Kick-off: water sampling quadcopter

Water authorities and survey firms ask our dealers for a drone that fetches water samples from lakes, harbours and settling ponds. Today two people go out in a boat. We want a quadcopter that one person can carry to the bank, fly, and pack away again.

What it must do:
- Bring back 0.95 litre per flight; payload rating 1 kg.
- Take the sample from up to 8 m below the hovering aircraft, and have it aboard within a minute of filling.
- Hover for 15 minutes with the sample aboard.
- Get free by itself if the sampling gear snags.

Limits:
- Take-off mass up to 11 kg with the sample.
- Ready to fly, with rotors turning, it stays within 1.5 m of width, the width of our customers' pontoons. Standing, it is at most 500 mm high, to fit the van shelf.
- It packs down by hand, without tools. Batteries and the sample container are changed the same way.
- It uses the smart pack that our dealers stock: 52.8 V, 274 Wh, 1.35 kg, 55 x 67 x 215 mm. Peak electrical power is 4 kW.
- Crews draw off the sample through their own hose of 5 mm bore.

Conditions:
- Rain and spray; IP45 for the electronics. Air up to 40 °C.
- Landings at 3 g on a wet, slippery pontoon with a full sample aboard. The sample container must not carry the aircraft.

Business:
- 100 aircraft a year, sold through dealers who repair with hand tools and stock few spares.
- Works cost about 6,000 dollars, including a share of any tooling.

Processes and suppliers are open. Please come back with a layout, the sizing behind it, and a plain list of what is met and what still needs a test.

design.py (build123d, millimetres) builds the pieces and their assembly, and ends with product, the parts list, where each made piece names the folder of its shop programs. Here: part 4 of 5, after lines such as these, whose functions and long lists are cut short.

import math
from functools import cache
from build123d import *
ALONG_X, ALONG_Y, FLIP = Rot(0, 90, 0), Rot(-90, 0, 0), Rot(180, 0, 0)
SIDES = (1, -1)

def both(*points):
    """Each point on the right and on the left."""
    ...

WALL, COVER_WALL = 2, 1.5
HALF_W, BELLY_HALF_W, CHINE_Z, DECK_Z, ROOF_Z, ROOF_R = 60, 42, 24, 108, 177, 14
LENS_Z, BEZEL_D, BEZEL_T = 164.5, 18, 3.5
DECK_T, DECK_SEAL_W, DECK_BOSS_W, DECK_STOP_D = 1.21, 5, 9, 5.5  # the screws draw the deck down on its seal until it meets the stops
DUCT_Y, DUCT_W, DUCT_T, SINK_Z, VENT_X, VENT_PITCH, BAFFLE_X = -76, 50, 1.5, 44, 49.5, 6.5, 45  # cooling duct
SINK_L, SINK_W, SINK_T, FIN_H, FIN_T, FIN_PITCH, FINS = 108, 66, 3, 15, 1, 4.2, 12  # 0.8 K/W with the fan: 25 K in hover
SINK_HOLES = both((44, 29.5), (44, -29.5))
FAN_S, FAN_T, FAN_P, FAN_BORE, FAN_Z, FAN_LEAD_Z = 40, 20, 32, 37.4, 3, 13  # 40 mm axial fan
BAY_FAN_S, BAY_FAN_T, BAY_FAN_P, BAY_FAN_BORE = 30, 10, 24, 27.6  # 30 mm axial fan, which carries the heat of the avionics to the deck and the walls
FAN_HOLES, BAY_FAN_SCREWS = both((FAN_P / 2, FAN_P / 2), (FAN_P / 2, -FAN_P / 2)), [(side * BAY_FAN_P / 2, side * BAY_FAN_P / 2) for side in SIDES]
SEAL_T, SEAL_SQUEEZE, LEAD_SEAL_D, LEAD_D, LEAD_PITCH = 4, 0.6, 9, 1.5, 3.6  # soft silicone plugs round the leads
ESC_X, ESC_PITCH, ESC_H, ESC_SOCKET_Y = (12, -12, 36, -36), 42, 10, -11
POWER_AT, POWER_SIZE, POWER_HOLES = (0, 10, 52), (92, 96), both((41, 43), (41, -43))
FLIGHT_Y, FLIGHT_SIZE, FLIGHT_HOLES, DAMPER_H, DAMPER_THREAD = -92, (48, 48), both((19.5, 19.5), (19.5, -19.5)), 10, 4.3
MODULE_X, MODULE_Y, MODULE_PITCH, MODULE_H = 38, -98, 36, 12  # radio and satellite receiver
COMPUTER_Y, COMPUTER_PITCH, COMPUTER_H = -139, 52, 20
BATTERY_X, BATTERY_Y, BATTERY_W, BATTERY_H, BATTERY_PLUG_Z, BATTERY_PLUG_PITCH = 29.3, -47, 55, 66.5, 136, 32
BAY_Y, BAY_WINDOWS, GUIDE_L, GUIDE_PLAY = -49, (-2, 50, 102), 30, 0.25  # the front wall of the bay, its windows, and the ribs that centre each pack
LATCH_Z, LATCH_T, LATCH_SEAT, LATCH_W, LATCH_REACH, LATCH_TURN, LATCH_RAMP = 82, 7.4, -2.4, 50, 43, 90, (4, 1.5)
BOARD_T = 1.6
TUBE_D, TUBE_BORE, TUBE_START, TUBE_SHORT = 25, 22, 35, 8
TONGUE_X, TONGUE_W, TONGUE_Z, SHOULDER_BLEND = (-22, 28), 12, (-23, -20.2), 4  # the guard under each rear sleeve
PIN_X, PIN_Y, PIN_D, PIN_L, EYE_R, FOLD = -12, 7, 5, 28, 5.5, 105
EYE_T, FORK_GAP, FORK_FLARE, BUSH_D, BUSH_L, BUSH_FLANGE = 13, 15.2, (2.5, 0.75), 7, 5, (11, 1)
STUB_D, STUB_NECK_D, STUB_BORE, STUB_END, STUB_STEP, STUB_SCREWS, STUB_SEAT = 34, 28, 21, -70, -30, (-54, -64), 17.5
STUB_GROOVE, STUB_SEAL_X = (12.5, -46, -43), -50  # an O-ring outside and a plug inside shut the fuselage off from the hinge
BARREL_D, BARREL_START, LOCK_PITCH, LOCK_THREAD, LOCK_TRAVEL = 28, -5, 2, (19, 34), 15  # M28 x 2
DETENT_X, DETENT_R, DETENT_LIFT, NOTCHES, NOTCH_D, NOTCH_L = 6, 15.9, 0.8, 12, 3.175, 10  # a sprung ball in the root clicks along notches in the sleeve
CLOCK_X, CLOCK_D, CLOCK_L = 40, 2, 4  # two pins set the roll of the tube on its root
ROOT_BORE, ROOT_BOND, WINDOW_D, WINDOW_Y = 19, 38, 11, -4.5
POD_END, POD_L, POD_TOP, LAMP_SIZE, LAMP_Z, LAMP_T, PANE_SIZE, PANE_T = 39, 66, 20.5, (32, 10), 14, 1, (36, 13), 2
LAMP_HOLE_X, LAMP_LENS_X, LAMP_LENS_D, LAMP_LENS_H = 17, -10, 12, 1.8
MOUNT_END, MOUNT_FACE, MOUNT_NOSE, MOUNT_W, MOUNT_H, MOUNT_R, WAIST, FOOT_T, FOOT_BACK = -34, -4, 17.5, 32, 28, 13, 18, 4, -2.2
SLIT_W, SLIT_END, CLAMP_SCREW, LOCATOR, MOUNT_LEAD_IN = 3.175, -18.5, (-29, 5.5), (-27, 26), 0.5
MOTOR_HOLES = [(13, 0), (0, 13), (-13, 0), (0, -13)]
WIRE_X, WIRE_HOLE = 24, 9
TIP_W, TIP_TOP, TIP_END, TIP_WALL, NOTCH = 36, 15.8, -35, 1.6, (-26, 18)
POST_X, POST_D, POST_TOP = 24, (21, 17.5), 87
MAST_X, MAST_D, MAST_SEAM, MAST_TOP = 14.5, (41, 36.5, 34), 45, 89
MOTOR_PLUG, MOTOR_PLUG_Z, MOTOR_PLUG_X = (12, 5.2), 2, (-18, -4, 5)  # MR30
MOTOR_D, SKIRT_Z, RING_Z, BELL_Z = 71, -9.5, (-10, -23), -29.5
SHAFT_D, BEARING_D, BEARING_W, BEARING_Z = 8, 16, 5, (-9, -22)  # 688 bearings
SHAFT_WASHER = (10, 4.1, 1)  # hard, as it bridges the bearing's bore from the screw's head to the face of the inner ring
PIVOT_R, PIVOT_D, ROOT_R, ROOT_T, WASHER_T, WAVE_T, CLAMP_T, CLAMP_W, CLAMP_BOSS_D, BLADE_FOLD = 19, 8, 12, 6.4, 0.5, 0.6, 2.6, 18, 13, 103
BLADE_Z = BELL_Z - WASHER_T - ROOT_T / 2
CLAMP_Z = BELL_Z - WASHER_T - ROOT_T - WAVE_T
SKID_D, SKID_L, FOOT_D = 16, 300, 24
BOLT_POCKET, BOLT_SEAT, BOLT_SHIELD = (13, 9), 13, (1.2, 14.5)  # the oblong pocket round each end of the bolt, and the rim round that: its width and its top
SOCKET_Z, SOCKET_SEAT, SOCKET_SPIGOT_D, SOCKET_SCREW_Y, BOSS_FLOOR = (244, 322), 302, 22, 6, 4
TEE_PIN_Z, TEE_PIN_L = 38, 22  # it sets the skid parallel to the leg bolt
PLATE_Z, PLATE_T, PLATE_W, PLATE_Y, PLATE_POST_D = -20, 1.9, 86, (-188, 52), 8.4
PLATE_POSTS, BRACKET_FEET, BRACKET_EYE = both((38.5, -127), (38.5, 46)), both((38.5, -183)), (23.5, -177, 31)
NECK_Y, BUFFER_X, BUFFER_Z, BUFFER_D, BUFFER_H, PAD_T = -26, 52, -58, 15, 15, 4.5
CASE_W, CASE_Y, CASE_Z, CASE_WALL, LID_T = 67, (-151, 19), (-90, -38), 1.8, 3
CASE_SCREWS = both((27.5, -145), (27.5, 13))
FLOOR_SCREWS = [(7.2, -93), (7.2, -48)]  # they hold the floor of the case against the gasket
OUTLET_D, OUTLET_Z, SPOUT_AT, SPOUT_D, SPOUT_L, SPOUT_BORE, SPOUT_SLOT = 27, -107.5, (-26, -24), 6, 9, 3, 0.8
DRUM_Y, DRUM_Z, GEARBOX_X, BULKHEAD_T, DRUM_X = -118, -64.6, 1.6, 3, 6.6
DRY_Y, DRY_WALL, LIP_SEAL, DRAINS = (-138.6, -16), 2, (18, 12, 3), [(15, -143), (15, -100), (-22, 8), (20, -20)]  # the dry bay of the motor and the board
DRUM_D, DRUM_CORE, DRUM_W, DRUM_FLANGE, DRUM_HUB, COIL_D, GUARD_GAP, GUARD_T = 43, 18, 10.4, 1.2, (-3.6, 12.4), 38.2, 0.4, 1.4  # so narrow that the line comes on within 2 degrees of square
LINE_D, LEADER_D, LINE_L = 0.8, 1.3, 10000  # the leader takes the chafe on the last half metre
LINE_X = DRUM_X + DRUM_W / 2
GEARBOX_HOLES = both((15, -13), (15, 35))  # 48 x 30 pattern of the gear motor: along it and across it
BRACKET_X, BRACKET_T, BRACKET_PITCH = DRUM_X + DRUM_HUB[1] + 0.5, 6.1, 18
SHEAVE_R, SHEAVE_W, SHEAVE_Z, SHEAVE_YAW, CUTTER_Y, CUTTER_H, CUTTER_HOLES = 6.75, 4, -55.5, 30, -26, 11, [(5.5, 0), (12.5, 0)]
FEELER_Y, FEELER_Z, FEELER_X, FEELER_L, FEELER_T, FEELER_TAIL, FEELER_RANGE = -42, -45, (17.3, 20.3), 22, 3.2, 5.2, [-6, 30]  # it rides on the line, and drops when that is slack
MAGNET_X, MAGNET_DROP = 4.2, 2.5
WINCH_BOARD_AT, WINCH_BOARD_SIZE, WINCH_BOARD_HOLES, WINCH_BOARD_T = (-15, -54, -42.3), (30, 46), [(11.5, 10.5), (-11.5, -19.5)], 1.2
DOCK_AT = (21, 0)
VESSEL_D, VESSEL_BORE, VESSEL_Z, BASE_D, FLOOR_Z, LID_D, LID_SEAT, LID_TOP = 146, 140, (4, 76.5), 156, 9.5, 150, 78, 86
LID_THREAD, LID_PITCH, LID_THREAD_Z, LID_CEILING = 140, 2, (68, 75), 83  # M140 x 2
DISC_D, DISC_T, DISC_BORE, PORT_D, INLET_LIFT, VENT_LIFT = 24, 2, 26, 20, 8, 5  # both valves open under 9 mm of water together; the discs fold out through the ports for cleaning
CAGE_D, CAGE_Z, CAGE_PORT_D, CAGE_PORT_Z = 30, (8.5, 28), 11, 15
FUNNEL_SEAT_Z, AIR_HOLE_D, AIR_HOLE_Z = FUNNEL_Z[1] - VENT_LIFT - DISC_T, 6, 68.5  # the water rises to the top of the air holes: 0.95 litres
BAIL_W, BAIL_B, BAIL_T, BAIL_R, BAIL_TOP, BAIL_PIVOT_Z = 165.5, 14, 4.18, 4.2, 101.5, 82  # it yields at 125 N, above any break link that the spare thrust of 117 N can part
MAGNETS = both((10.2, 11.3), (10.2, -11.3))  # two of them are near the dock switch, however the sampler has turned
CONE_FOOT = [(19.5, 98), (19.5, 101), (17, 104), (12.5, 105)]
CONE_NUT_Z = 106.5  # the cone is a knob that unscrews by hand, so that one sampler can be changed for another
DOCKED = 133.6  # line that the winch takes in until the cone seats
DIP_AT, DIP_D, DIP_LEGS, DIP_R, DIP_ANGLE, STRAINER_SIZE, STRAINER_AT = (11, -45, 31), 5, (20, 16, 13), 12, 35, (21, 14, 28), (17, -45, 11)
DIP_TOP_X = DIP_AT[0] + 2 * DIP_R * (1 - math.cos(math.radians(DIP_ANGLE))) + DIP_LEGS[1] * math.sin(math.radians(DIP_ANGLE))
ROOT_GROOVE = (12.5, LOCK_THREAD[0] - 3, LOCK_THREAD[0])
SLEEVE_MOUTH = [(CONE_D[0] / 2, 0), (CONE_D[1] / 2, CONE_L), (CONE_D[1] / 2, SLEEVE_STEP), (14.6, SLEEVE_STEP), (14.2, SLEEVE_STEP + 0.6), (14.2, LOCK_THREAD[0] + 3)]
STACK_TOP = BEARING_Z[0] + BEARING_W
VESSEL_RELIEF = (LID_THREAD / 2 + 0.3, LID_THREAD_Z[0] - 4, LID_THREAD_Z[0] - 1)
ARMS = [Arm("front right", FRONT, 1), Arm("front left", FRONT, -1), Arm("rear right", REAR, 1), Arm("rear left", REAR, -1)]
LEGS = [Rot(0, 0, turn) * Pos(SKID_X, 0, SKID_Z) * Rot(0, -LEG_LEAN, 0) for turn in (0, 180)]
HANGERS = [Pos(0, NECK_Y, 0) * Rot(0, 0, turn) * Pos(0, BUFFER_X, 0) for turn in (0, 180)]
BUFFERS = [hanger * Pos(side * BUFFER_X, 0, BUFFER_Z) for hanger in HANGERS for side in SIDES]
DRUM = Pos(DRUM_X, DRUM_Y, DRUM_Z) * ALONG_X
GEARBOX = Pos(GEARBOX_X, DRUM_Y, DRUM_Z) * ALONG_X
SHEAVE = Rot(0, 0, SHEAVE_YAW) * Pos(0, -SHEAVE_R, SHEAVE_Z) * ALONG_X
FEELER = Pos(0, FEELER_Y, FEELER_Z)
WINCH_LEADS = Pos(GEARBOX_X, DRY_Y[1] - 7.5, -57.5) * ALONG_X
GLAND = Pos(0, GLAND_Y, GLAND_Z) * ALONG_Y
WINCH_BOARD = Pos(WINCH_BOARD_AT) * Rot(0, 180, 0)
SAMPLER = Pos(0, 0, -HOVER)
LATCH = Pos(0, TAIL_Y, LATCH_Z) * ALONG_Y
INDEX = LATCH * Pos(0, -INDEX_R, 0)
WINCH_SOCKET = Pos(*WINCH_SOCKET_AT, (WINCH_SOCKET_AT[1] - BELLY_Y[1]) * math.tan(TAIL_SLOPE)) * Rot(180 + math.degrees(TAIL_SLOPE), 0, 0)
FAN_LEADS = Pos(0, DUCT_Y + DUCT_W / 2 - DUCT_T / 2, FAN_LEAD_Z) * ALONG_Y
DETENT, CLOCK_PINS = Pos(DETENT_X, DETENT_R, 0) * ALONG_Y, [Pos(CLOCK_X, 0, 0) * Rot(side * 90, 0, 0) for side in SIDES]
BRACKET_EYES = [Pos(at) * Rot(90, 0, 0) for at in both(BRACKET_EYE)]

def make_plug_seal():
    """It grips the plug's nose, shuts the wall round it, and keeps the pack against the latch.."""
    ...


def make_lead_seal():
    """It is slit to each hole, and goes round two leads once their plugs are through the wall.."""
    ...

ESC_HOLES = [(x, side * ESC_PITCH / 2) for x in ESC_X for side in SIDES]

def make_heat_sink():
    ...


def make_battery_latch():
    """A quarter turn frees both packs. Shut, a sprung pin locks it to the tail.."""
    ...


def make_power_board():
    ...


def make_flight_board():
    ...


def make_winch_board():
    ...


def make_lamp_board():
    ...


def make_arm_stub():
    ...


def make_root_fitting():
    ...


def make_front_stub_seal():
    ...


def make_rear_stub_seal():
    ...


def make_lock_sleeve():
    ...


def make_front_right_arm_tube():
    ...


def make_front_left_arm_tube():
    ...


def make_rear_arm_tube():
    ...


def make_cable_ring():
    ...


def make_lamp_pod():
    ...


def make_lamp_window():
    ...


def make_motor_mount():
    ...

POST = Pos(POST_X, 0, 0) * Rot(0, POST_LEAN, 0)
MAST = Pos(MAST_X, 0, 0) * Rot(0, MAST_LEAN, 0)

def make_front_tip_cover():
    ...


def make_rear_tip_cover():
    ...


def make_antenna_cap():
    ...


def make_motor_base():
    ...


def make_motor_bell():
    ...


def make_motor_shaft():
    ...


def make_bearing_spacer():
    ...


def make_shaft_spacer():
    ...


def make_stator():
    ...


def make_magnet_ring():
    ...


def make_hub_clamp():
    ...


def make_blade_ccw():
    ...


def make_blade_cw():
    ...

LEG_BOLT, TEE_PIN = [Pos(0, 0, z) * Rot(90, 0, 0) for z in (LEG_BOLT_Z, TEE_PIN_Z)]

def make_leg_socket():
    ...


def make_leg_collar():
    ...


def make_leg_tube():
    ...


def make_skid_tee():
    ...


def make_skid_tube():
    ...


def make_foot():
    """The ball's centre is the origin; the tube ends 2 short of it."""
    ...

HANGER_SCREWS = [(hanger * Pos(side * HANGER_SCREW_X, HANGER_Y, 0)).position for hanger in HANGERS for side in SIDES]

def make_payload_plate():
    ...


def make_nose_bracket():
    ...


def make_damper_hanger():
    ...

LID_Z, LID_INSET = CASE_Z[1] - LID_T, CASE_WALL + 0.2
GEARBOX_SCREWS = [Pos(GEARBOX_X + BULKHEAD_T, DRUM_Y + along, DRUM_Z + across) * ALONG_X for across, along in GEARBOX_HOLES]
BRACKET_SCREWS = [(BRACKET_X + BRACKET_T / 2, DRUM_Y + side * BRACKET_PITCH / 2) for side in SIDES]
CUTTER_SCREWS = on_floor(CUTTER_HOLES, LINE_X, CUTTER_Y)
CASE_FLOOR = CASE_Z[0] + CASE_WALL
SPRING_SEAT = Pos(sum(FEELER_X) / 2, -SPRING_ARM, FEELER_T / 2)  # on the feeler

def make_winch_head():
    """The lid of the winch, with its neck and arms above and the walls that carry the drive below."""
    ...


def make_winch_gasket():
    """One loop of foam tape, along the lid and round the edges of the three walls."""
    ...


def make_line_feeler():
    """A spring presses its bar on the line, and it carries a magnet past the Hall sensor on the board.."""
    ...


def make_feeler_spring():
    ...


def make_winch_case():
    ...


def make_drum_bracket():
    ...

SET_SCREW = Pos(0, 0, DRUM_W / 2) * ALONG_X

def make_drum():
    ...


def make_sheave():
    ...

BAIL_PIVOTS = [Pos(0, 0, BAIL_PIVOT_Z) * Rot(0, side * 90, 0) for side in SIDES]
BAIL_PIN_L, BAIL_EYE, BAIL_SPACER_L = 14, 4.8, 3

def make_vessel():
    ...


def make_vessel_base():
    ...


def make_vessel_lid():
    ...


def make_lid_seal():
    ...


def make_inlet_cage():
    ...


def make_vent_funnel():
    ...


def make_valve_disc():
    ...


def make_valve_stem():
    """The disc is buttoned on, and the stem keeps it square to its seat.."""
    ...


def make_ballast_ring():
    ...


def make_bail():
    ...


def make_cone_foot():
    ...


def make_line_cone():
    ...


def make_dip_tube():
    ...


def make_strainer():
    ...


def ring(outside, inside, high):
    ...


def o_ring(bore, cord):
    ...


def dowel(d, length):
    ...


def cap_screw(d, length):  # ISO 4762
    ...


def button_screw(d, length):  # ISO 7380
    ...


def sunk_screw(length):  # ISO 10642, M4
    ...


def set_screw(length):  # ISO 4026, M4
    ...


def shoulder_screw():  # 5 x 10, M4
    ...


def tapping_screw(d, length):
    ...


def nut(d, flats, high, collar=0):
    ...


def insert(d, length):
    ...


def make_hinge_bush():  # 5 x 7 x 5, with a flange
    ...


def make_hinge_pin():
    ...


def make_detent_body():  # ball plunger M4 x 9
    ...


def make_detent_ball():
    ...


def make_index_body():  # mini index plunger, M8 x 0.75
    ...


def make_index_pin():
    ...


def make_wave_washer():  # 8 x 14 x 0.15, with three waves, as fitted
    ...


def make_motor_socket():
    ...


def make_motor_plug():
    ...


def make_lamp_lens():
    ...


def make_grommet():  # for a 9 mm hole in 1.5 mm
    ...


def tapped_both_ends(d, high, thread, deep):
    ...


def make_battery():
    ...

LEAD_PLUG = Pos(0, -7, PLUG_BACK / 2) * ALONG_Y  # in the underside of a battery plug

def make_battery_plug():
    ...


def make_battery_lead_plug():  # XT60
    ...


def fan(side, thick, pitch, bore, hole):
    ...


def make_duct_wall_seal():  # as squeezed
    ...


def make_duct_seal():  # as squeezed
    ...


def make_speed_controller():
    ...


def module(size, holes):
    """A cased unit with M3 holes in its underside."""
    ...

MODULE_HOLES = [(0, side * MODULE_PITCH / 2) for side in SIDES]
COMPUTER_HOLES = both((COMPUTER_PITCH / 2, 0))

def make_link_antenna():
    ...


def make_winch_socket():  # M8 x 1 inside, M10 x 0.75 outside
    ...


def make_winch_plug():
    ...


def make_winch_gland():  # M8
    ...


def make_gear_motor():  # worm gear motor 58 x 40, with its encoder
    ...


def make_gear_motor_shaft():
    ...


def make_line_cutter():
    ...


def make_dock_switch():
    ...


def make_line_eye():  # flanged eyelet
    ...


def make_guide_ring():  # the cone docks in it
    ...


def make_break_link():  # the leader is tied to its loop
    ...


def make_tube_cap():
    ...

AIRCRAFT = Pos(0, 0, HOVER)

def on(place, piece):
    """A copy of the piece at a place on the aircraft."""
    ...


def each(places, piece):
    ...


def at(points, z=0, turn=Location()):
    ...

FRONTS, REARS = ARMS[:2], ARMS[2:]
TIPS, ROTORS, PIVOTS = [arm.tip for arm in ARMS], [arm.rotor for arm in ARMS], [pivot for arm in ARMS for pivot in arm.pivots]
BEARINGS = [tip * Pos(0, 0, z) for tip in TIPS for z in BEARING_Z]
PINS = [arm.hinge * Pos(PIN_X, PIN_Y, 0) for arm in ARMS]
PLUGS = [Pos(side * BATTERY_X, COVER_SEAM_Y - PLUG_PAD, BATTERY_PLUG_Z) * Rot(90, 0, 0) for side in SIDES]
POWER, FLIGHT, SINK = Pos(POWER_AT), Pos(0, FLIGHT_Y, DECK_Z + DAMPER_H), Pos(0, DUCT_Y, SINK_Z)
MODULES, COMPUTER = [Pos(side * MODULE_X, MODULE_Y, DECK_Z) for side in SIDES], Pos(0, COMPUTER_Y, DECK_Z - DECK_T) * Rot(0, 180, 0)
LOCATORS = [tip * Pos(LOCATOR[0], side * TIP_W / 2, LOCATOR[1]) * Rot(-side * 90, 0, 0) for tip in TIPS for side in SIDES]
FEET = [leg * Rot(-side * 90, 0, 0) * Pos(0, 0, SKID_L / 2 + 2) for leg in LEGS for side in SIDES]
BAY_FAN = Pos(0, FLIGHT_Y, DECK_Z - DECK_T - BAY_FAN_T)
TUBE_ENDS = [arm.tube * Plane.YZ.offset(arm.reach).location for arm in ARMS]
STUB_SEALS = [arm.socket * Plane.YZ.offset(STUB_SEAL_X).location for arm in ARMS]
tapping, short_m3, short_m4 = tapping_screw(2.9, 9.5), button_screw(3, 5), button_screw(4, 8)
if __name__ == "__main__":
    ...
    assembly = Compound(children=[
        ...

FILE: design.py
        *each([Pos(0, DUCT_Y, FAN_Z) * place for place in at(FAN_HOLES, FAN_T)], tapping_screw(2.9, 32)),  # Fan screw
        *each([FAN_LEADS, WINCH_LEADS], make_lead_seal()),  # Lead seal
        on(BAY_FAN, fan(BAY_FAN_S, BAY_FAN_T, BAY_FAN_P, BAY_FAN_BORE, 3.2)),  # Bay fan-1
        *each([BAY_FAN * place for place in at(BAY_FAN_SCREWS, BAY_FAN_T + DECK_T)], button_screw(3, 16)),  # Bay fan screw
        *each([BAY_FAN * place for place in at(BAY_FAN_SCREWS, 0, FLIP)], nut(3, 5.5, 2.4, 1.6)),  # Bay fan nut
        on(SINK, make_heat_sink()),  # Heat sink-1
        *each([SINK * place for place in at(SINK_HOLES, SINK_T)], tapping),  # Sink screw
        *each([SINK * Rot(0, 0, turn) * Pos(SINK_L / 2, 0, 0) for turn in (0, 180)], make_duct_seal()),  # Duct seal
        *each([SINK * Pos(0, side * DUCT_W / 2, 0) for side in SIDES], make_duct_wall_seal()),  # Duct wall seal
        *each([SINK * Pos(x, 0, SINK_T) for x in ESC_X], make_speed_controller()),  # Speed controller
        *each([SINK * place for place in at(ESC_HOLES, SINK_T + 2)], short_m3),  # Controller screw
        on(POWER, make_power_board()),  # Power board-1
        *each([POWER * place for place in at(POWER_HOLES, BOARD_T)], tapping),  # Power board screw
        on(FLIGHT, make_flight_board()),  # Flight board-1
        *each([FLIGHT * place for place in at(FLIGHT_HOLES, -DAMPER_H)], tapped_both_ends(7, DAMPER_H, 3, DAMPER_THREAD)),  # Board damper
        *each([FLIGHT * place for place in at(FLIGHT_HOLES, -DAMPER_H - DECK_T, FLIP) + at(FLIGHT_HOLES, BOARD_T)], short_m3),  # Damper screw
        on(MODULES[0], module((22, 46, MODULE_H), MODULE_HOLES)),  # Satellite receiver-1
        on(MODULES[1], module((22, 46, MODULE_H), MODULE_HOLES)),  # Radio-1
        on(COMPUTER, module((64, 42, COMPUTER_H), COMPUTER_HOLES)),  # Vision computer-1
        *each([unit * place for unit, holes in zip([*MODULES, COMPUTER], [MODULE_HOLES, MODULE_HOLES, COMPUTER_HOLES]) for place in at(holes, -DECK_T, FLIP)], button_screw(3, 6)),  # Module screw
        *each(PLUGS, make_battery_plug()),  # Battery plug
        *each([plug * LEAD_PLUG for plug in PLUGS], make_battery_lead_plug()),  # Battery lead plug
        *each([Pos(side * BATTERY_X, BAY_Y, BATTERY_PLUG_Z) * ALONG_Y for side in SIDES], make_plug_seal()),  # Plug seal

        *each([plug * place for plug in PLUGS for place in at(both((BATTERY_PLUG_PITCH / 2, 0)), 2.5)], tapping),  # Plug screw
        *each([Pos(side * BATTERY_X, BATTERY_Y, DECK_Z) for side in SIDES], make_battery()),  # Battery
        on(LATCH, make_battery_latch()),  # Battery latch-1
        on(LATCH * Pos(0, 0, LATCH_SEAT), insert(4, 6)),  # Latch insert-1
        on(INDEX * Pos(0, 0, LATCH_T), make_index_body()),  # Index plunger body-1
        on(INDEX * Pos(0, 0, LATCH_T), make_index_pin()),  # Index plunger pin-1
        on(LATCH * Pos(0, 0, LATCH_SEAT), shoulder_screw()),  # Latch screw-1
        *each([arm.hinge for arm in ARMS], make_arm_stub()),  # Arm stub
        *each([arm.socket * Pos(x, 0, STUB_SEAT) for arm in ARMS for x in STUB_SCREWS], short_m4),  # Stub screw
        *each([arm.hinge * ALONG_X * Pos(0, 0, sum(STUB_GROOVE[1:]) / 2) for arm in ARMS], o_ring(25, 2)),  # Stub ring
        *each(STUB_SEALS[:2], make_front_stub_seal()),  # Front stub seal
        *each(STUB_SEALS[2:], make_rear_stub_seal()),  # Rear stub seal
        *each([pin * Pos(0, 0, -PIN_L / 2) for pin in PINS], make_hinge_pin()),  # Hinge pin
        *each([pin * turn * Pos(0, 0, EYE_T / 2) for pin in PINS for turn in (Pos(), FLIP)], make_hinge_bush()),  # Hinge bush
        *each([arm.hinge for arm in ARMS], make_root_fitting()),  # Root fitting
        *each([arm.hinge * DETENT for arm in ARMS], make_detent_body()),  # Ball plunger body
        *each([arm.hinge * DETENT for arm in ARMS], make_detent_ball()),  # Ball plunger ball
        *each([arm.hinge * pin * Pos(0, 0, TUBE_D / 2 - 0.1 - CLOCK_L) for arm in ARMS for pin in CLOCK_PINS], dowel(CLOCK_D, CLOCK_L)),  # Tube pin
        *each([arm.hinge * Pos(BARREL_START, WINDOW_Y, 0) * ALONG_X for arm in ARMS], ring(WINDOW_D - 0.1, WINDOW_D - 1.6, -BARREL_START)),  # Cable bush
        *each([arm.hinge * ALONG_X * Pos(0, 0, sum(ROOT_GROOVE[1:]) / 2) for arm in ARMS], o_ring(25, 2)),  # Sleeve ring
        *each([arm.hinge * ALONG_X for arm in ARMS], make_lock_sleeve()),  # Lock sleeve
        on(ARMS[0].tube, make_front_right_arm_tube()),  # Front right arm tube-1
        on(ARMS[1].tube, make_front_left_arm_tube()),  # Front left arm tube-1
        *each([arm.tube for arm in REARS], make_rear_arm_tube()),  # Rear arm tube
        *each([end * Pos(0, 0, -TUBE_SHORT - SEAL_T) for end in TUBE_ENDS], make_cable_ring()),  # Cable ring
        *each([end * Pos(0, MOTOR_PLUG_Z, 0) for end in TUBE_ENDS], make_motor_socket()),  # Motor socket
        *each([end * Pos(0, MOTOR_PLUG_Z, 0) for end in TUBE_ENDS], make_motor_plug()),  # Motor plug
        *each([arm.pod for arm in FRONTS], make_lamp_pod()),  # Lamp pod
        *each([arm.pod * Pos(0, 0, LAMP_Z) * Rot(0, 0, 180) for arm in FRONTS], make_lamp_board()),  # Lamp board
        *each([arm.pod * Pos(0, 0, POD_TOP - PANE_T) for arm in FRONTS], make_lamp_window()),  # Lamp window
        *each([arm.pod * Pos(LAMP_LENS_X, 0, POD_TOP) for arm in FRONTS], make_lamp_lens()),  # Lamp lens
        *each(TIPS, make_motor_mount()),  # Motor mount
        *each([tip * Pos(CLAMP_SCREW[0], -WAIST / 2, CLAMP_SCREW[1]) * Rot(90, 0, 0) for tip in TIPS], cap_screw(3, 16)),  # Clamp screw
        *each(LOCATORS, button_screw(3, 8)),  # Locating screw
        *each(TIPS[:2], make_front_tip_cover()),  # Front tip cover
        *each([tip * POST * Pos(0, 0, POST_TOP - 2 - TIP_WALL) for tip in TIPS[:2]], make_link_antenna()),  # Link antenna
        *each(TIPS[2:], make_rear_tip_cover()),  # Rear tip cover
        *each([tip * MAST * Pos(0, 0, MAST_SEAM + 1) for tip in TIPS[2:]], dowel(28, 38)),  # Satellite antenna
        *each([tip * MAST * Pos(0, 0, MAST_SEAM + 3) for tip in TIPS[2:]], make_antenna_cap()),  # Antenna cap
        *each(TIPS, make_motor_base()),  # Motor base
        *each([tip * place for tip in TIPS for place in at(MOTOR_HOLES, FOOT_T)], cap_screw(3, 10)),  # Motor screw
        *each([tip * Pos(WIRE_X, 0, 0) for tip in TIPS], make_grommet()),  # Motor grommet
        *each(TIPS, make_stator()),  # Stator
        *each(BEARINGS, ring(BEARING_D, 11, BEARING_W)),  # Motor bearing outer ring
        *each(BEARINGS, ring(10.6, SHAFT_D, BEARING_W)),  # Motor bearing inner ring
        *each([tip * Pos(0, 0, BEARING_Z[1] + BEARING_W) for tip in TIPS], make_bearing_spacer()),  # Bearing spacer
        *each([tip * Pos(0, 0, BEARING_Z[1] + BEARING_W) for tip in TIPS], make_shaft_spacer()),  # Shaft spacer
        *each(ROTORS, make_magnet_ring()),  # Magnet ring
        *each(ROTORS, make_motor_bell()),  # Motor bell
        *each(ROTORS, make_motor_shaft()),  # Motor shaft
        *each([rotor * Pos(0, 0, STACK_TOP) for rotor in ROTORS], ring(*SHAFT_WASHER)),  # Shaft washer
        *each([rotor * Pos(0, 0, STACK_TOP + SHAFT_WASHER[2]) for rotor in ROTORS], short_m4),  # Shaft screw
        *each([rotor * Pos(0, 0, CLAMP_Z) for rotor in ROTORS], make_hub_clamp()),  # Hub clamp
        *each([pivot * Pos(0, 0, CLAMP_Z - CLAMP_T) * FLIP for pivot in PIVOTS], sunk_screw(14)),  # Hub screw
        *each([pivot * Pos(0, 0, BELL_Z - WASHER_T) for pivot in PIVOTS], ring(15, PIVOT_D + 0.2, WASHER_T)),  # Blade washer
        *each([pivot * Pos(0, 0, CLAMP_Z) for pivot in PIVOTS], make_wave_washer()),  # Blade wave washer
        *each([pivot * Pos(0, 0, BLADE_Z) for arm in ARMS if arm.hand > 0 for pivot in arm.pivots], make_blade_ccw()),  # Blade CCW
        *each([pivot * Pos(0, 0, BLADE_Z) for arm in ARMS if arm.hand < 0 for pivot in arm.pivots], make_blade_cw()),  # Blade CW
        *each(LEGS, make_leg_socket()),  # Leg socket
        *each([leg * Pos(0, side * SOCKET_SCREW_Y, SOCKET_Z[1] + BOSS_FLOOR) for leg in LEGS for side in SIDES], button_screw(4, 10)),  # Socket screw
        *each(LEGS, make_leg_collar()),  # Leg collar
        *each(LEGS, make_leg_tube()),  # Leg tube
        *each([leg * LEG_BOLT * turn * Pos(0, 0, BOLT_SEAT) for leg, turn in zip(LEGS, (Pos(), FLIP))], cap_screw(3, 30)),  # Leg bolt
        *each([leg * LEG_BOLT * turn * Pos(0, 0, BOLT_SEAT) for leg, turn in zip(LEGS, (FLIP, Pos()))], nut(3, 5.5, 2.4, 1.6)),  # Leg nut
        *each(LEGS, make_skid_tee()),  # Skid tee
        *each([leg * TEE_PIN * Pos(0, 0, -TEE_PIN_L / 2) for leg in LEGS], dowel(2, TEE_PIN_L)),  # Tee pin
        *each([leg * ALONG_Y * Pos(0, 0, -SKID_L / 2) for leg in LEGS], make_skid_tube()),  # Skid tube
        *each(FEET, make_foot()),  # Foot
        on(Pos(0, 0, PLATE_Z - PLATE_T), make_payload_plate()),  # Payload plate-1
        *each(at(PLATE_POSTS, PLATE_Z, FLIP), insert(3, 6)),  # Plate insert
        *each(at(PLATE_POSTS, PLATE_Z - PLATE_T, FLIP), button_screw(3, 8)),  # Plate screw
        on(Pos(), make_nose_bracket()),  # Nose bracket-1
        *each(BRACKET_EYES, tapping_screw(2.9, 13)),  # Nose screw
        *each(at(BRACKET_FEET, PLATE_Z - PLATE_T, FLIP), tapping),  # Bracket screw
        *each(HANGERS, make_damper_hanger()),  # Damper hanger
        *each(at(HANGER_SCREWS, PLATE_Z), tapping),  # Hanger screw
        *each(BUFFERS, tapped_both_ends(BUFFER_D, BUFFER_H, 4, 4)),  # Rubber buffer
        *each([buffer * place for place in (Pos(0, 0, -PAD_T) * FLIP, Pos(0, 0, BUFFER_H + PAD_T)) for buffer in BUFFERS], short_m4),  # Buffer screw
        on(WINCH_SOCKET, make_winch_socket()),  # Winch socket-1
        on(WINCH_SOCKET, nut(10, 12, 2.5)),  # Socket nut-1
        on(WINCH_SOCKET, make_winch_plug()),  # Winch plug-1
        on(Pos(), make_winch_head()),  # Winch head-1
        on(GLAND, make_winch_gland()),  # Winch gland-1
        on(Pos(), make_winch_gasket()),  # Winch gasket-1
        on(DRUM * Pos(0, 0, -0.5 - LIP_SEAL[2]), ring(*LIP_SEAL)),  # Drum seal-1
        on(Pos(), make_winch_case()),  # Winch case-1
        on(Pos(0, 0, CASE_FLOOR), make_line_eye()),  # Line eye-1
        on(Pos(0, 0, OUTLET_Z), make_guide_ring()),  # Guide ring-1
        *each(at(CASE_SCREWS, CASE_Z[1]) + at(FLOOR_SCREWS, CASE_Z[0], FLIP), tapping),  # Winch screw
        *each(at(BRACKET_SCREWS, CASE_Z[1]), button_screw(3, 8)),  # Drum bracket screw
        on(GEARBOX, make_gear_motor()),  # Winch gear motor-1
        on(GEARBOX, make_gear_motor_shaft()),  # Gear motor shaft-1
        *each(GEARBOX_SCREWS, sunk_screw(8)),  # Gear motor screw
        on(DRUM, make_drum()),  # Drum-1
        on(DRUM * SET_SCREW * Pos(0, 0, 8), set_screw(5)),  # Drum set screw-1
        on(DRUM * Pos(0, 0, DRUM_FLANGE), ring(COIL_D, DRUM_CORE, DRUM_W - 2 * DRUM_FLANGE)),  # Line coil-1
        on(Pos(BRACKET_X, DRUM_Y, DRUM_Z), make_drum_bracket()),  # Drum bracket-1
        on(Pos(BRACKET_X, DRUM_Y, DRUM_Z) * ALONG_X, ring(13, 8.6, 5)),  # Drum bearing outer ring-1
        on(Pos(BRACKET_X, DRUM_Y, DRUM_Z) * ALONG_X, ring(8.2, 6, 5)),  # Drum bearing inner ring-1
        on(SHEAVE, make_sheave()),  # Sheave-1
        on(SHEAVE * Pos(0, 0, -5), dowel(3, 10)),  # Sheave pin-1
        on(FEELER, make_line_feeler()),  # Line feeler-1
        on(FEELER * SPRING_SEAT, make_feeler_spring()),  # Feeler spring-1
        on(FEELER * ALONG_X * Pos(0, 0, sum(FEELER_X) / 2 - 4), dowel(2, 8)),  # Feeler pin-1
        on(FEELER * Pos(MAGNET_X, -FEELER_L, -MAGNET_DROP) * ALONG_X, dowel(6, 3)),  # Feeler magnet-1
        on(Pos(LINE_X, CUTTER_Y, LID_Z), make_line_cutter()),  # Line cutter-1
        *each(at(CUTTER_SCREWS, CASE_Z[1]), button_screw(3, 8)),  # Cutter screw
        on(Pos(*DOCK_AT, CASE_Z[0]), make_dock_switch()),  # Dock switch-1
        on(WINCH_BOARD, make_winch_board()),  # Winch board-1
        *each([WINCH_BOARD * place for place in at(WINCH_BOARD_HOLES, WINCH_BOARD_T)], tapping_screw(2.2, 6.5)),  # Winch board screw
        on(SAMPLER, make_line_cone()),  # Line cone-1
        on(SAMPLER, make_break_link()),  # Break link-1
        on(SAMPLER * Pos(0, 0, CONE_NUT_Z) * Rot(0, 0, 90), nut(5, 8, 4.7, 1.5)),  # Cone nut-1
        on(SAMPLER, make_cone_foot()),  # Cone foot-1
        *each([SAMPLER * place for place in at(MAGNETS, CONE_FOOT[0][1])], dowel(6, 3)),  # Cone magnet
        on(SAMPLER * Pos(0, 0, BAIL_TOP - BAIL_T) * FLIP, button_screw(5, 16)),  # Cone screw-1
        on(SAMPLER, make_bail()),  # Bail-1
        *each([SAMPLER * pivot * Pos(0, 0, BAIL_W / 2 - BAIL_PIN_L) for pivot in BAIL_PIVOTS], dowel(4, BAIL_PIN_L)),  # Bail pin
        *each([SAMPLER * pivot * Pos(0, 0, LID_D / 2) for pivot in BAIL_PIVOTS], ring(8, 4.2, BAIL_SPACER_L)),  # Bail spacer
        on(SAMPLER, make_vessel()),  # Vessel-1
        on(SAMPLER, make_vessel_base()),  # Vessel base-1
        on(SAMPLER * Pos(0, 0, 0.1), make_ballast_ring()),  # Ballast ring-1
        on(SAMPLER, make_inlet_cage()),  # Inlet cage-1
        *each([SAMPLER * Pos(0, 0, z) for z in (CAGE_Z[0], FUNNEL_SEAT_Z)], make_valve_disc()),  # Valve disc
        *each([SAMPLER * Pos(0, 0, CAGE_Z[0]), SAMPLER * Pos(0, 0, FUNNEL_SEAT_Z + DISC_T) * FLIP], make_valve_stem()),  # Valve stem
        on(SAMPLER, make_vessel_lid()),  # Vessel lid-1
        on(SAMPLER * Pos(0, 0, VESSEL_Z[1]), make_lid_seal()),  # Lid seal-1
        on(SAMPLER, make_vent_funnel()),  # Vent funnel-1
        on(SAMPLER * Pos(DIP_AT), make_dip_tube()),  # Dip tube-1
        on(SAMPLER * Pos(STRAINER_AT), make_strainer()),  # Strainer-1
        on(SAMPLER * Pos(*DIP_AT[:2], STRAINER_AT[2] + STRAINER_SIZE[2]), ring(DIP_D + 1.6, DIP_D, 11)),  # Tube sleeve-1
        on(SAMPLER * Pos(DIP_TOP_X, DIP_AT[1], LID_TOP), make_tube_cap()),  # Tube cap-1
    ])

    SHELL, DARK, BLACK, ANODISED, CARBON = "#45474a paint", "#303133 paint", "#1c1c1e plastic", "black anodised", "#333436 plastic"

    def made(name, material, finish, **more):
        return {name: {"folder": name.lower().replace(" ", "_"), "material": material, "finish": finish, **more}}

    def unit(name, sold_as, material, finish, grams, **more):
        return {name: {"bought": sold_as, "material": material, "finish": finish, "grams": grams, **more}}

    def standard(sold_as, *names, finish="blackened steel"):
        """Fasteners are stainless, for the spray."""
        return {name: {"bought": sold_as, **({"material": "stainless steel A2", "finish": finish} if finish else {})} for name in names}

    def thread(male, d, pitch, start, end):
        return {"male": male, "d": d, "pitch": pitch, "from": list(start), "to": list(end)}

    def tapped(d, holes, z0, z1):
        return [thread(False, d, {3: 0.5, 4: 0.7}[d], (x, y, z0), (x, y, z1)) for x, y in holes]

    GEAR_MOTOR = "worm gear motor 24 V 160 rpm, stall 1.25 N m at 2.5 A, rated 0.56 N m, 58 x 40, shaft 8 mm, with Hall encoder"
    MOTOR_KIT = "frameless brushless outrunner motor 6208, 120 KV, 52.8 V, 1000 W peak, sensorless"
    BALL_PLUNGER, INDEX_PLUNGER = "ball plunger M4 x 9, slot, stainless, 4 to 9 N", "mini index plunger M8 x 0.75, pin 4, travel 4, stainless, spring 4 to 10 N, no rest position"
    pieces = {
        **made("Tub", "PC-ABS", SHELL), **made("Front frame", "PA12", SHELL), **made("Rear frame", "PA12", SHELL), **made("Leg saddle", "PA12", SHELL), **made("Cooling duct", "PA12", DARK),
        **made("Deck rail", "PA12", DARK), **made("Deck seal", "foam", "black rubber"),
        **made("Heat spreader", "aluminium 5052-H32", "aluminium"), **made("Plug seal", "foam", "black rubber"), **made("Lead seal", "silicone", "grey"),
        **made("Nose cover", "PA12", SHELL), **made("Battery cover", "PA12", SHELL), **made("Battery latch", "PA12", BLACK),
        **made("Deck", "aluminium 5052-H32", "aluminium"), **made("Heat sink", "aluminium 6063-T6", "aluminium"),
        **made("Dome", "PC", "#26282b plastic"),  # tinted, and clear to the scanner's infrared
        **made("Camera bezel", "aluminium 6061-T6", ANODISED, threads=[thread(False, 12, 0.5, (0, 0, 0), (0, 0, BEZEL_T))]),
        **made("Power board", "FR4", "green"), **made("Flight board", "FR4", "green"), **made("Winch board", "FR4", "green"), **made("Lamp board", "FR4", "green"),
        **made("Arm stub", "aluminium 6061-T6", ANODISED), **made("Front stub seal", "silicone", "grey"), **made("Rear stub seal", "silicone", "grey"),
        **made("Root fitting", "aluminium 7075-T6", ANODISED, threads=[thread(True, BARREL_D, LOCK_PITCH, (LOCK_THREAD[0], 0, 0), (TUBE_START, 0, 0))]),
        **made("Lock sleeve", "PA6-GF30", "#303133 plastic", threads=[thread(False, BARREL_D, LOCK_PITCH, (0, 0, SLEEVE_MOUTH[-1][1]), (0, 0, LOCK_THREAD[1]))]),
        **made("Cable ring", "silicone", "grey"), **made("Lamp pod", "PA12", SHELL), **made("Lamp window", "acrylic", "#303236 plastic"),
        **made("Motor mount", "aluminium 6061-T6", ANODISED), **made("Front tip cover", "PA12", SHELL), **made("Rear tip cover", "PA12", SHELL), **made("Antenna cap", "PA12", SHELL),
        **made("Motor base", "aluminium 6061-T6", "dark grey anodised"), **made("Motor bell", "aluminium 7075-T6", ANODISED), **made("Motor shaft", "stainless steel 303", "stainless steel"),
        **made("Bearing spacer", "aluminium 6061-T6", "aluminium"), **made("Shaft spacer", "aluminium 6061-T6", "aluminium"), **made("Hub clamp", "aluminium 7075-T6", ANODISED),
        **made("Blade CCW", "PA6-GF30", BLACK), **made("Blade CW", "PA6-GF30", BLACK),
        **made("Leg socket", "aluminium 6061-T6", ANODISED), **made("Leg collar", "PA12", DARK), **made("Skid tee", "PA12", DARK), **made("Foot", "rubber EPDM", "#4a4b4d rubber"),
        **made("Payload plate", "aluminium 5052-H32", ANODISED), **made("Nose bracket", "PA12", BLACK), **made("Damper hanger", "PA12", BLACK),
        **made("Winch head", "PA12", "#1c1c1e paint"), **made("Winch case", "PA12", SHELL), **made("Drum bracket", "aluminium 6061-T6", "aluminium"),
        **made("Drum", "aluminium 6061-T6", "aluminium"), **made("Sheave", "acetal (POM)", "white plastic"), **made("Line feeler", "PA12", BLACK), **made("Feeler spring", "stainless steel 304", "stainless steel"),
        **made("Line cone", "PA12", BLACK), **made("Cone foot", "PA12", BLACK), **made("Bail", "aluminium 5052-H32", "grey anodised"), **made("Ballast ring", "stainless steel 316", "stainless steel"),
        **made("Vessel", "acrylic", "clear", threads=[thread(False, LID_THREAD, LID_PITCH, (0, 0, VESSEL_RELIEF[2]), (0, 0, LID_THREAD_Z[1]))]),
        **made("Vessel lid", "acrylic", "clear", threads=[thread(True, LID_THREAD, LID_PITCH, (0, 0, LID_THREAD_Z[0]), (0, 0, LID_THREAD_Z[1]))]),
        **made("Vessel base", "acrylic", "clear"), **made("Inlet cage", "acrylic", "#a9adb0 plastic"), **made("Vent funnel", "acrylic", "#dcdedf plastic"),
        **made("Valve disc", "silicone", "white"), **made("Valve stem", "acetal (POM)", "white plastic"), **made("Lid seal", "foam", "white"),
        **made("Dip tube", "stainless steel 316", "stainless steel"), **made("Strainer", "PA12", "white paint"),
        **unit("Front right arm tube", "carbon fibre tube 25 x 22 x 302, 3K weave, cut and drilled for the right", "carbon fibre", CARBON, 52),
        **unit("Front left arm tube", "carbon fibre tube 25 x 22 x 302, 3K weave, cut and drilled for the left", "carbon fibre", CARBON, 52),
        **unit("Rear arm tube", "carbon fibre tube 25 x 22 x 253, 3K weave, cut and drilled", "carbon fibre", CARBON, 44),
        **unit("Leg tube", "carbon fibre tube 20 x 18 x 274, 3K weave, cut and drilled", "carbon fibre", CARBON, 26),
        **unit("Skid tube", "carbon fibre tube 16 x 14 x 300, 3K weave", "carbon fibre", CARBON, 22),
        **unit("Stator", MOTOR_KIT, "copper on silicon steel", "copper", 105), **unit("Magnet ring", MOTOR_KIT, "nickel-plated steel with neodymium magnets", "#232426 paint", 52),
        **unit("Winch gear motor", GEAR_MOTOR, "zinc alloy", "zinc alloy", 395, threads=tapped(4, GEARBOX_HOLES, 0, -6)), **unit("Gear motor shaft", GEAR_MOTOR, "steel", "steel", 19),
        **unit("Battery", "hard-cased smart lithium battery pack 12S 52.8 V 5.9 Ah 274 Wh, with protection board, fuse, thermistor, gauge on CAN, and output switch with pre-charge", "PC-ABS", "#2e3032 plastic", 1350),
        **unit("Battery plug", "blade battery connector 60 V 60 A with two data contacts, panel mount", "PA6-GF30 V0", BLACK, 12), **unit("Battery lead plug", "XT60 connector plug, 60 A", "PA6 V0", "yellow plastic", 3.5),
        **unit("Motor socket", "MR30 connector socket, 3 poles, 30 A, with its solder cups potted", "PA6 V0", "yellow plastic", 1.2), **unit("Motor plug", "MR30 connector plug, 3 poles, 30 A, with its solder cups potted", "PA6 V0", "yellow plastic", 0.9),
        **unit("Speed controller", "sensorless brushless speed controller 100 V 40 A, potted, with its braking cut off above 56 V", "aluminium", "#8a1c1c paint", 24),
        **unit("Fan", "axial fan 40 x 40 x 20, 12 V, 2.8 W, 20 m3/h, 190 Pa, IP55", "pbt, glass-filled", BLACK, 35), **unit("Bay fan", "axial fan 30 x 30 x 10, 12 V, 0.8 W, 7 m3/h", "pbt, glass-filled", BLACK, 8),

        **unit("Laser scanner", "360 degree lidar sensor module 12 V 5 W", "aluminium", BLACK, 95),
        **unit("Radar", "24 GHz radar altimeter module 12 V 1 W", "PC", BLACK, 14),
        **unit("Nose camera", "camera module 5 V with M12 lens, 145 degrees", "aluminium", "#0c0d10 plastic", 8, threads=[thread(True, 12, 0.5, (0, 0, -4), (0, 0, BEZEL_T))]),
        **unit("Vision camera", "fisheye camera module 5 V, 11 mm barrel", "aluminium", "#0c0d10 plastic", 4),
        **unit("Vision computer", "cased vision computer module 12 V 8 W", "aluminium", "#3a3d42 paint", 70, threads=tapped(3, COMPUTER_HOLES, 0, 6)),
        **unit("Radio", "cased 2.4 GHz data and video radio module 12 V 4 W", "aluminium", "aluminium", 26, threads=tapped(3, MODULE_HOLES, 0, 6)),
        **unit("Satellite receiver", "cased dual-antenna RTK GNSS receiver module with compass, 5 V 1 W", "aluminium", "aluminium", 22, threads=tapped(3, MODULE_HOLES, 0, 6)),
        **unit("Link antenna", "2.4 GHz strip antenna 42 x 14", "FR4", "white plastic", 2), **unit("Satellite antenna", "helical GNSS antenna 28 x 38", "PC", "white plastic", 12),
        **unit("Board damper", "rubber standoff 7 x 10 M3, two tapped holes", "rubber", "blue rubber", 1.2, threads=tapped(3, [(0, 0)], 0, DAMPER_THREAD) + tapped(3, [(0, 0)], DAMPER_H, DAMPER_H - DAMPER_THREAD)),
        **unit("Rubber buffer", "rubber buffer mount 15 x 15 M4, two tapped holes", "rubber, 55 shore a", "black rubber", 7, threads=tapped(4, [(0, 0)], 0, 4) + tapped(4, [(0, 0)], BUFFER_H, BUFFER_H - 4)),
        **unit("Winch socket", "circular connector M8 A, 4 pins, rear panel mount, 30 V 4 A, IP67", "nickel-plated brass", "nickel", 6, threads=[thread(True, 10, 0.75, (0, 0, -WALL), (0, 0, 6)), thread(False, 8, 1, (0, 0, 6), (0, 0, -1))]),
        **unit("Socket nut", "panel nut M10 x 0.75, 12 across flats", "nickel-plated brass", "nickel", 1, threads=[thread(False, 10, 0.75, (0, 0, 0), (0, 0, 2.5))]),
        **unit("Winch plug", "circular connector M8 A, 4 pins, angled moulded cable plug, 30 V 4 A, IP67", "TPU", BLACK, 7, threads=[thread(True, 8, 1, (0, 0, -0.5), (0, 0, 6))]),
        **unit("Winch gland", "cable gland M8 for 3 to 5 mm, IP68", "PA6", BLACK, 1.5), **unit("Drum seal", "rotary shaft seal 12 x 18 x 3, NBR", "rubber NBR", "black rubber", 0.7),
        **unit("Line cutter", "hot-wire line cutter 24 V 1 A with ceramic guide eye", "ceramic", "white plastic", 5, threads=tapped(3, CUTTER_HOLES, 0, -6)),
        **unit("Dock switch", "sealed reed switch, normally open, 0.5 A", "PA6-GF30", BLACK, 3),
        **unit("Line coil", "braided polyethylene line 0.8 mm x 10 m, with a chafe leader of 1.3 mm", "polyethylene cord", "#c8c8c4 plastic", 4.5),
        **unit("Break link", "break link of 0.35 mm nylon monofilament with a loop and a stop sleeve, 30 long, parts at 55 to 65 N", "PA6", "white plastic", 0.05),
        **unit("Line eye", "flanged ceramic eyelet 8 x 12 x 6, polished", "ceramic", "white plastic", 1.6), **unit("Guide ring", "ceramic line guide ring 20 x 25 x 3, polished", "ceramic", "#2a2b2d plastic", 1.6),
        **unit("Hinge bush", "flanged plain bush 5 x 7 x 5, plastic", "filled pa6 with solid lubricant", "dark grey plastic", 0.22),
        **unit("Hinge pin", "coiled spring pin ISO 8748 5 x 28, heavy duty", "stainless spring steel 301", "stainless steel", 3.2),
        **unit("Ball plunger body", BALL_PLUNGER, "stainless steel 303", "stainless steel", 0.67, threads=[thread(True, 4, 0.7, (0, 0, -9), (0, 0, 0))]), **unit("Ball plunger ball", BALL_PLUNGER, "hardened steel", "stainless steel", 0.064),
        **unit("Index plunger body", INDEX_PLUNGER, "stainless steel 303", "stainless steel", 3), **unit("Index plunger pin", INDEX_PLUNGER, "stainless steel pin with a pa6 knob", "#c0281e plastic", 2.5),
        **unit("Lamp lens", "plano-convex lens 12 mm, acrylic", "acrylic", "#303236 plastic", 0.2), **unit("Breather patch", "self-adhesive vent patch 12 mm, microporous membrane on a polyester carrier, IP67", "polyester", "white plastic", 0.03),
        **unit("Motor grommet", "rubber grommet 6 x 9 x 1.5", "rubber EPDM", "black rubber", 0.3), **unit("Cable bush", "nylon cable bush 9.4 x 10.9 x 5", "PA6", BLACK, 0.15),
        **unit("Duct seal", "self-adhesive foam tape 3 x 4 x 52", "foam", "black rubber", 0.1), **unit("Duct wall seal", "self-adhesive closed-cell foam tape 1.5 x 1.5 x 114", "foam", "black rubber", 0.05),
        **unit("Winch gasket", "self-adhesive closed-cell foam tape 2 x 2 x 410", "foam", "black rubber", 0.3),
        **unit("Nose gasket", "self-adhesive closed-cell foam tape 1.5 x 2 x 770", "foam", "black rubber", 0.4),
        **unit("Main edge grommet", "rubber edge grommet strip for 1.2 mm sheet, 187 long", "rubber EPDM", "black rubber", 0.8), **unit("Nose edge grommet", "rubber edge grommet strip for 1.2 mm sheet, 68 long", "rubber EPDM", "black rubber", 0.3),
        **unit("Shaft washer", "shim washer 4.1 x 10 x 1, hard-rolled stainless", "stainless spring steel 301", "stainless steel", 0.52),
        **unit("Blade washer", "ptfe washer 8.2 x 15 x 0.5", "PTFE", "white plastic", 0.14),
        **unit("Blade wave washer", "wave spring washer 8 x 14 x 0.15, 1.2 high when free, 25 N at 0.6", "stainless spring steel 301", "stainless steel", 0.12, flexible=True),
        **unit("Latch screw", "shoulder screw 5 x 10, M4, 12.9", "alloy steel 12.9", "blackened steel", 3.4, threads=[thread(True, 4, 0.7, (0, 0, 0), (0, 0, -8))]),
        **unit("Bail spacer", "nylon spacer sleeve 4.2 x 8 x 3", "PA6", "white plastic", 0.2),
        **unit("Tube sleeve", "silicone sleeve 5 x 6.6 x 11", "silicone", "black rubber", 0.2), **unit("Tube cap", "silicone end cap for 5 mm tube", "silicone", "grey rubber", 0.2),
        **standard("TAPPING 2.9x9.5", "Frame screw", "Saddle screw", "Deck screw", "Scanner screw", "Radar screw", "Sink screw", "Power board screw", "Plug screw", "Bracket screw", "Hanger screw", "Winch screw"),
        **standard("TAPPING 2.9x32", "Fan screw"), **standard("TAPPING 2.9x13", "Nose screw"), **standard("TAPPING 2.2x6.5", "Winch board screw"),
        **standard("ISO7380 M3x5", "Controller screw", "Damper screw"), **standard("ISO7380 M3x6", "Cover screw", "Module screw"),
        **standard("ISO7380 M3x8", "Ear screw", "Locating screw", "Plate screw", "Cutter screw", "Drum bracket screw"), **standard("ISO7380 M4x8", "Shaft screw", "Buffer screw", "Stub screw"),
        **standard("ISO4762 M3x10", "Motor screw"), **standard("ISO4762 M3x16", "Clamp screw"), **standard("ISO4762 M3x30", "Leg bolt"),
        **standard("ISO7380 M4x10", "Socket screw"), **standard("ISO7380 M3x16", "Bay fan screw"), **standard("ISO7380 M5x16", "Cone screw"),
        **standard("ISO10642 M4x14", "Hub screw"), **standard("ISO10642 M4x8", "Gear motor screw"), **standard("ISO4026 M4x5", "Drum set screw"),
        **standard("ISO10511 M3", "Leg nut", "Bay fan nut"), **standard("ISO7040 M5", "Cone nut"),
        **standard("ISO2338 2x4", "Tube pin", finish="stainless steel"), **standard("ISO2338 2x22", "Tee pin", finish="stainless steel"), **standard("ISO2338 4x14", "Bail pin", finish="stainless steel"),
        **standard("ISO2338 3x10", "Sheave pin", finish="stainless steel"), **standard("ISO2338 2x8", "Feeler pin", finish="stainless steel"),
        **standard("INSERT M3x4", "Cover insert", finish=None), **standard("INSERT M3x6", "Plate insert", finish=None), **standard("INSERT M4x6", "Latch insert", finish=None),
        **standard("BEARING 688", "Motor bearing outer ring", "Motor bearing inner ring", finish=None), **standard("BEARING 686", "Drum bearing outer ring", "Drum bearing inner ring", finish=None),
        **standard("ORING 25x2", "Sleeve ring", "Stub ring", finish=None), **standard("ORING 41x2", "Dome seal", finish=None), **standard("MAGNET 6x3", "Cone magnet", "Feeler magnet", finish=None),
    }

    def copies(name, first, last=None):
        return [f"{name}-{n}" for n in range(first, (last or first) + 1)]

    def share(name, k, count=1):
        """The copies of a piece that belong to the k-th arm or leg."""
        return copies(name, count * (k - 1) + 1, count * k)

    def spot(place, *point):
        return [round(v, 2) for v in (AIRCRAFT * place * Pos(*point or (0, 0, 0))).position]

    def way(place, *direction):
        return [round(v, 5) + 0.0 for v in (place * Pos(*direction)).position - place.position]

    def put(names, place, direction, travel):
        return {"put": names if isinstance(names, list) else [names], "from": way(place, *direction), "travel": travel}

    def group(name, first, *steps):
        return {"group": name, "steps": [{"put": [first]}, *steps]}

    def locked(*seats):
        """seats: a tapped copy and the screws in it."""
        return [[bolt, part, "glue"] for part, bolts in seats for bolt in bolts]  # medium thread lock, which a key undoes

    def hinge(name, parent, place, **more):
        return {"name": name, "type": "hinge", "on": parent, "moves": name, "at": spot(place), "axis": way(place, 0, 0, 1), **more}

    BODY, X, Y, Z, NEG_X, NEG_Y, NEG_Z = Pos(), (1, 0, 0), (0, 1, 0), (0, 0, 1), (-1, 0, 0), (0, -1, 0), (0, 0, -1)
    UNLOCKED, PER_DEGREE = 360 * LOCK_TRAVEL / LOCK_PITCH, round(math.radians(COIL_D + LINE_D) / 2, 3)  # on the full drum; it falls to half as the line runs out, so 10 m take 113 turns
    OPEN, SHUT = {"inlet valve": INLET_LIFT, "vent valve": VENT_LIFT}, {"inlet valve": 0, "vent valve": 0}
    LINE_RANGE = [-DOCKED, LINE_L - DOCKED]
    bodies, joins, joints, stops, followers, drives, arm_steps, propeller_steps, leg_steps = {"airframe": ["Tub-1"]}, [], [], [], [], [], [], [], []

    def stowed(arm):
        """The sleeve undone, the rotor turned across its arm, and both blades folded outward."""
        turns = {"rotor": 90 - arm.blades_at, "blade 1": -90, "blade 2": 90}
        return {f"{arm.name} lock": UNLOCKED, **{f"{arm.name} {joint}": arm.hand * turn for joint, turn in turns.items()}}

    for k, arm in enumerate(ARMS, 1):
        limb, lock, detent, rotor, pair = f"{arm.name} arm", f"{arm.name} lock", f"{arm.name} detent", f"{arm.name} rotor", (k - 1) % 2 + 1
        stub, pin, root, sleeve, mount, base, bell, shaft, clamp = (f"{name} {kind}-{k}" for name, kind in map(str.split, (
            "Arm stub", "Hinge pin", "Root fitting", "Lock sleeve", "Motor mount", "Motor base", "Motor bell", "Motor shaft", "Hub clamp")))
        tube = f"{arm.name.capitalize()} arm tube-1" if arm.front else f"Rear arm tube-{pair}"
        stub_seal, cover = (f"{'Front' if arm.front else 'Rear'} {name}-{pair}" for name in ("stub seal", "tip cover"))
        antenna = f"{'Link' if arm.front else 'Satellite'} antenna-{pair}"
        fittings = [f"Lamp {name}-{k}" for name in ("pod", "board", "window", "lens")] if arm.front else [f"Antenna cap-{pair}"]
        bushes, tube_pins, outer, inner = (share(name, k, 2) for name in ("Hinge bush", "Tube pin", "Motor bearing outer ring", "Motor bearing inner ring"))
        blades, washers, waves = share("Blade CCW" if arm.hand > 0 else "Blade CW", 1 if arm.front else 2, 2), share("Blade washer", k, 2), share("Blade wave washer", k, 2)
        stator, magnets, locators = f"Stator-{k}", f"Magnet ring-{k}", share("Locating screw", k, 2)
        plunger, ball, cable_ring, socket, plug = (f"{name}-{k}" for name in ("Ball plunger body", "Ball plunger ball", "Cable ring", "Motor socket", "Motor plug"))

        bodies[limb] = [root, *bushes, plunger, *tube_pins, f"Cable bush-{k}", f"Motor grommet-{k}", f"Sleeve ring-{k}", tube, cable_ring, socket, plug, mount, f"Clamp screw-{k}", *locators, cover, antenna, *fittings,
                        base, *share("Motor screw", k, 4), stator, *outer, f"Bearing spacer-{k}"]
        bodies[lock], bodies[detent] = [sleeve], [ball]
        bodies[rotor] = [bell, shaft, magnets, *inner, f"Shaft spacer-{k}", f"Shaft washer-{k}", f"Shaft screw-{k}", clamp, *share("Hub screw", k, 2), *washers, *waves]
        joins += [[pin, stub, "press"], [stub_seal, stub, "press"], *[[bush, root, "press"] for bush in bushes], [f"Cable bush-{k}", root, "glue"], *[[part, root, "glue"] for part in (tube, *tube_pins)],
                  [cable_ring, tube, "press"], [socket, cable_ring, "press"], [plug, socket, "press"], [mount, tube, "clamp"], [antenna, cover, "glue"],
                  [stator, base, "glue"], *[[race, base, "glue"] for race in outer], [shaft, bell, "press"], [magnets, bell, "glue"]]
        joins += locked((shaft, share("Shaft screw", k)), (stub, share("Stub screw", k, 2)), (root, [plunger]), (bell, share("Hub screw", k, 2)), (base, share("Motor screw", k, 4)), (mount, [f"Clamp screw-{k}", *locators]))
        joins += [[fittings[0], tube, "glue"], *[[part, fittings[0], "glue"] for part in fittings[1:3]], [fittings[3], fittings[2], "glue"]] if arm.front else [[fittings[0], cover, "glue"]]

        neighbour = ARMS[k - 3]  # on each side the front arm folds first, and the rear one over it
        first = {**stowed(arm), **stowed(neighbour), **({} if arm.front else {f"{neighbour.name} arm": FOLD})}
        joints += [hinge(limb, "airframe", PINS[k - 1], range=[0, FOLD], after=first, holds_by=[pin, bushes[0]]),  # the pin's grip keeps it folded; spread, the sleeve locks it
                   {**hinge(lock, limb, arm.hinge * ALONG_X), "type": "screw", "pitch": LOCK_PITCH, "range": [0, UNLOCKED], "comes_out": True, "holds_by": [ball, sleeve]},
                   {**hinge(detent, limb, arm.hinge * DETENT * FLIP), "type": "slide", "range": [0, DETENT_LIFT]},
                   hinge(rotor, limb, arm.tip if arm.hand > 0 else arm.tip * FLIP)]
        stops += [{"joint": limb, "at": at_angle, "between": [root, stub]} for at_angle in (0, FOLD)] + [{"joint": lock, "at": 0, "between": [sleeve, stub]}]
        followers.append({"joint": detent, "between": [ball, sleeve], "toward": -1})
        drives.append({"joint": rotor, "by": [stator, magnets], "rated": 0.7, "peak": 1.5, "speed": 5500 * 6})
        for n, (piece, pivot) in enumerate(zip(blades, arm.pivots), 1):
            bodies[f"{arm.name} blade {n}"] = [piece]
            joints.append(hinge(f"{arm.name} blade {n}", rotor, pivot * Pos(0, 0, BLADE_Z) * (BODY if arm.hand > 0 else FLIP), range=[-BLADE_FOLD, BLADE_FOLD],
                                holds_by=[waves[n - 1], piece]))  # 40 N mm of drag, against 30 from its weight on edge; in flight the spin holds the blade out

        arm_steps += [
            group(f"bell {k}", bell, put(shaft, arm.tip, NEG_Z, 26), put(magnets, arm.tip, Z, 22)),
            group(f"motor {k}", base, put(f"Motor grommet-{k}", arm.tip, Z, 6), put(stator, arm.tip, NEG_Z, 15), put([outer[0], inner[0]], arm.tip, NEG_Z, 20), put([f"Bearing spacer-{k}", f"Shaft spacer-{k}"], arm.tip, NEG_Z, 15), put([outer[1], inner[1]], arm.tip, NEG_Z, 8),
                  put(f"@bell {k}", arm.tip, NEG_Z, 22), put(f"Shaft washer-{k}", arm.tip, Z, 8), put(f"Shaft screw-{k}", arm.tip, Z, 14), put(mount, arm.tip, Z, 10), put(share("Motor screw", k, 4), arm.tip, Z, 45)),
            group(f"cover {k}", cover, *([put(antenna, arm.tip * POST, NEG_Z, 90)] if arm.front else [put(antenna, arm.tip * MAST, Z, 12), put(fittings[0], arm.tip * MAST, Z, 42)])),
            group(f"stub {k}", stub, put(f"Stub ring-{k}", arm.hinge, NEG_X, 30), put(stub_seal, arm.hinge, NEG_X, 28)), group(f"socket {k}", cable_ring, put(socket, arm.tube, X, 14)),
            group(f"arm {k}", root, put(bushes[0], arm.hinge, Z, 18), put(bushes[1], arm.hinge, NEG_Z, 18), put(f"Cable bush-{k}", arm.hinge, NEG_X, 20), put([plunger, ball], arm.hinge, NEG_Y, 34), put(f"Sleeve ring-{k}", arm.hinge, X, 62),
                  put(f"@stub {k}", arm.hinge, NEG_X, 34), put(pin, arm.hinge, Z, 34), put(tube, arm.tube, X, ROOT_BOND + 3), *[put(copy, arm.hinge * place, Z, 8) for copy, place in zip(tube_pins, CLOCK_PINS)], put(sleeve, arm.tube, X, arm.reach),
                  *([put(fittings[0], arm.tube, X, POD_END + POD_L), *[put(part, arm.pod, Z, 10) for part in fittings[1:]]] if arm.front else []), put(f"@socket {k}", arm.tube, X, 14),
                  put(f"@motor {k}", arm.tube, X, 75), put(f"Clamp screw-{k}", arm.tip, NEG_Y, 26), put(plug, arm.tube, X, 12), put(f"@cover {k}", arm.tip, Z, 45), put(locators[0], arm.tip, Y, 10), put(locators[1], arm.tip, NEG_Y, 10)),
            put(f"@arm {k}", arm.socket, X, 5 - STUB_END + (0 if arm.front else TONGUE_X[1])), put(share("Stub screw", k, 2), arm.socket, Z, 70)]
        propeller_steps += [
            group(f"propeller {k}", clamp, put(waves, arm.tip, Z, 10), put(blades, arm.tip, Z, 14), put(washers, arm.tip, Z, 6)),
            put(f"@propeller {k}", arm.tip, NEG_Z, 20), put(share("Hub screw", k, 2), arm.tip, NEG_Z, 17)]

    for k, leg in enumerate(LEGS, 1):
        tee, skid, tube, collar, feet = f"Skid tee-{k}", f"Skid tube-{k}", f"Leg tube-{k}", f"Leg collar-{k}", share("Foot", k, 2)
        joins += [[skid, tee, "glue"], [tube, tee, "glue"], [f"Tee pin-{k}", tee, "glue"], [collar, tube, "glue"], *[[foot, skid, "glue"] for foot in feet]]
        joins += locked((f"Leg socket-{k}", share("Socket screw", k, 2)))
        leg_steps += [
            put(f"Leg socket-{k}", leg, NEG_Z, 25), put(share("Socket screw", k, 2), leg, Z, 120),
            group(f"leg {k}", tee, put(skid, leg, Y, SKID_L / 2 + 30), put(feet[0], leg, Y, 25), put(feet[1], leg, NEG_Y, 25), put(tube, leg, Z, 30), put(f"Tee pin-{k}", leg, Y, 26), put(collar, leg, Z, 62)),
            put(f"@leg {k}", leg, NEG_Z, 56), put(f"Leg bolt-{k}", BODY, NEG_Y, 35), put(f"Leg nut-{k}", BODY, Y, 10)]

    bodies |= {
        "drum": ["Gear motor shaft-1", "Drum-1", "Drum set screw-1", "Line coil-1", "Drum bearing inner ring-1"], "sheave": ["Sheave-1"], "feeler": ["Line feeler-1", "Feeler magnet-1"],
        "line": ["Line cone-1", "Break link-1", "Cone nut-1", "Cone foot-1", *copies("Cone magnet", 1, 4), "Cone screw-1", "Bail-1"],
        "sampler": ["Vessel-1", "Vessel base-1", "Ballast ring-1", "Inlet cage-1", "Vessel lid-1", "Lid seal-1", "Vent funnel-1", "Dip tube-1", "Strainer-1", "Tube sleeve-1", "Tube cap-1",
                    *copies("Bail pin", 1, 2), *copies("Bail spacer", 1, 2)],
        "inlet valve": ["Valve disc-1", "Valve stem-1"], "vent valve": ["Valve disc-2", "Valve stem-2"],
        "latch": ["Battery latch-1", "Index plunger body-1"], "latch pin": ["Index plunger pin-1"], "right battery": ["Battery-1"], "left battery": ["Battery-2"]}
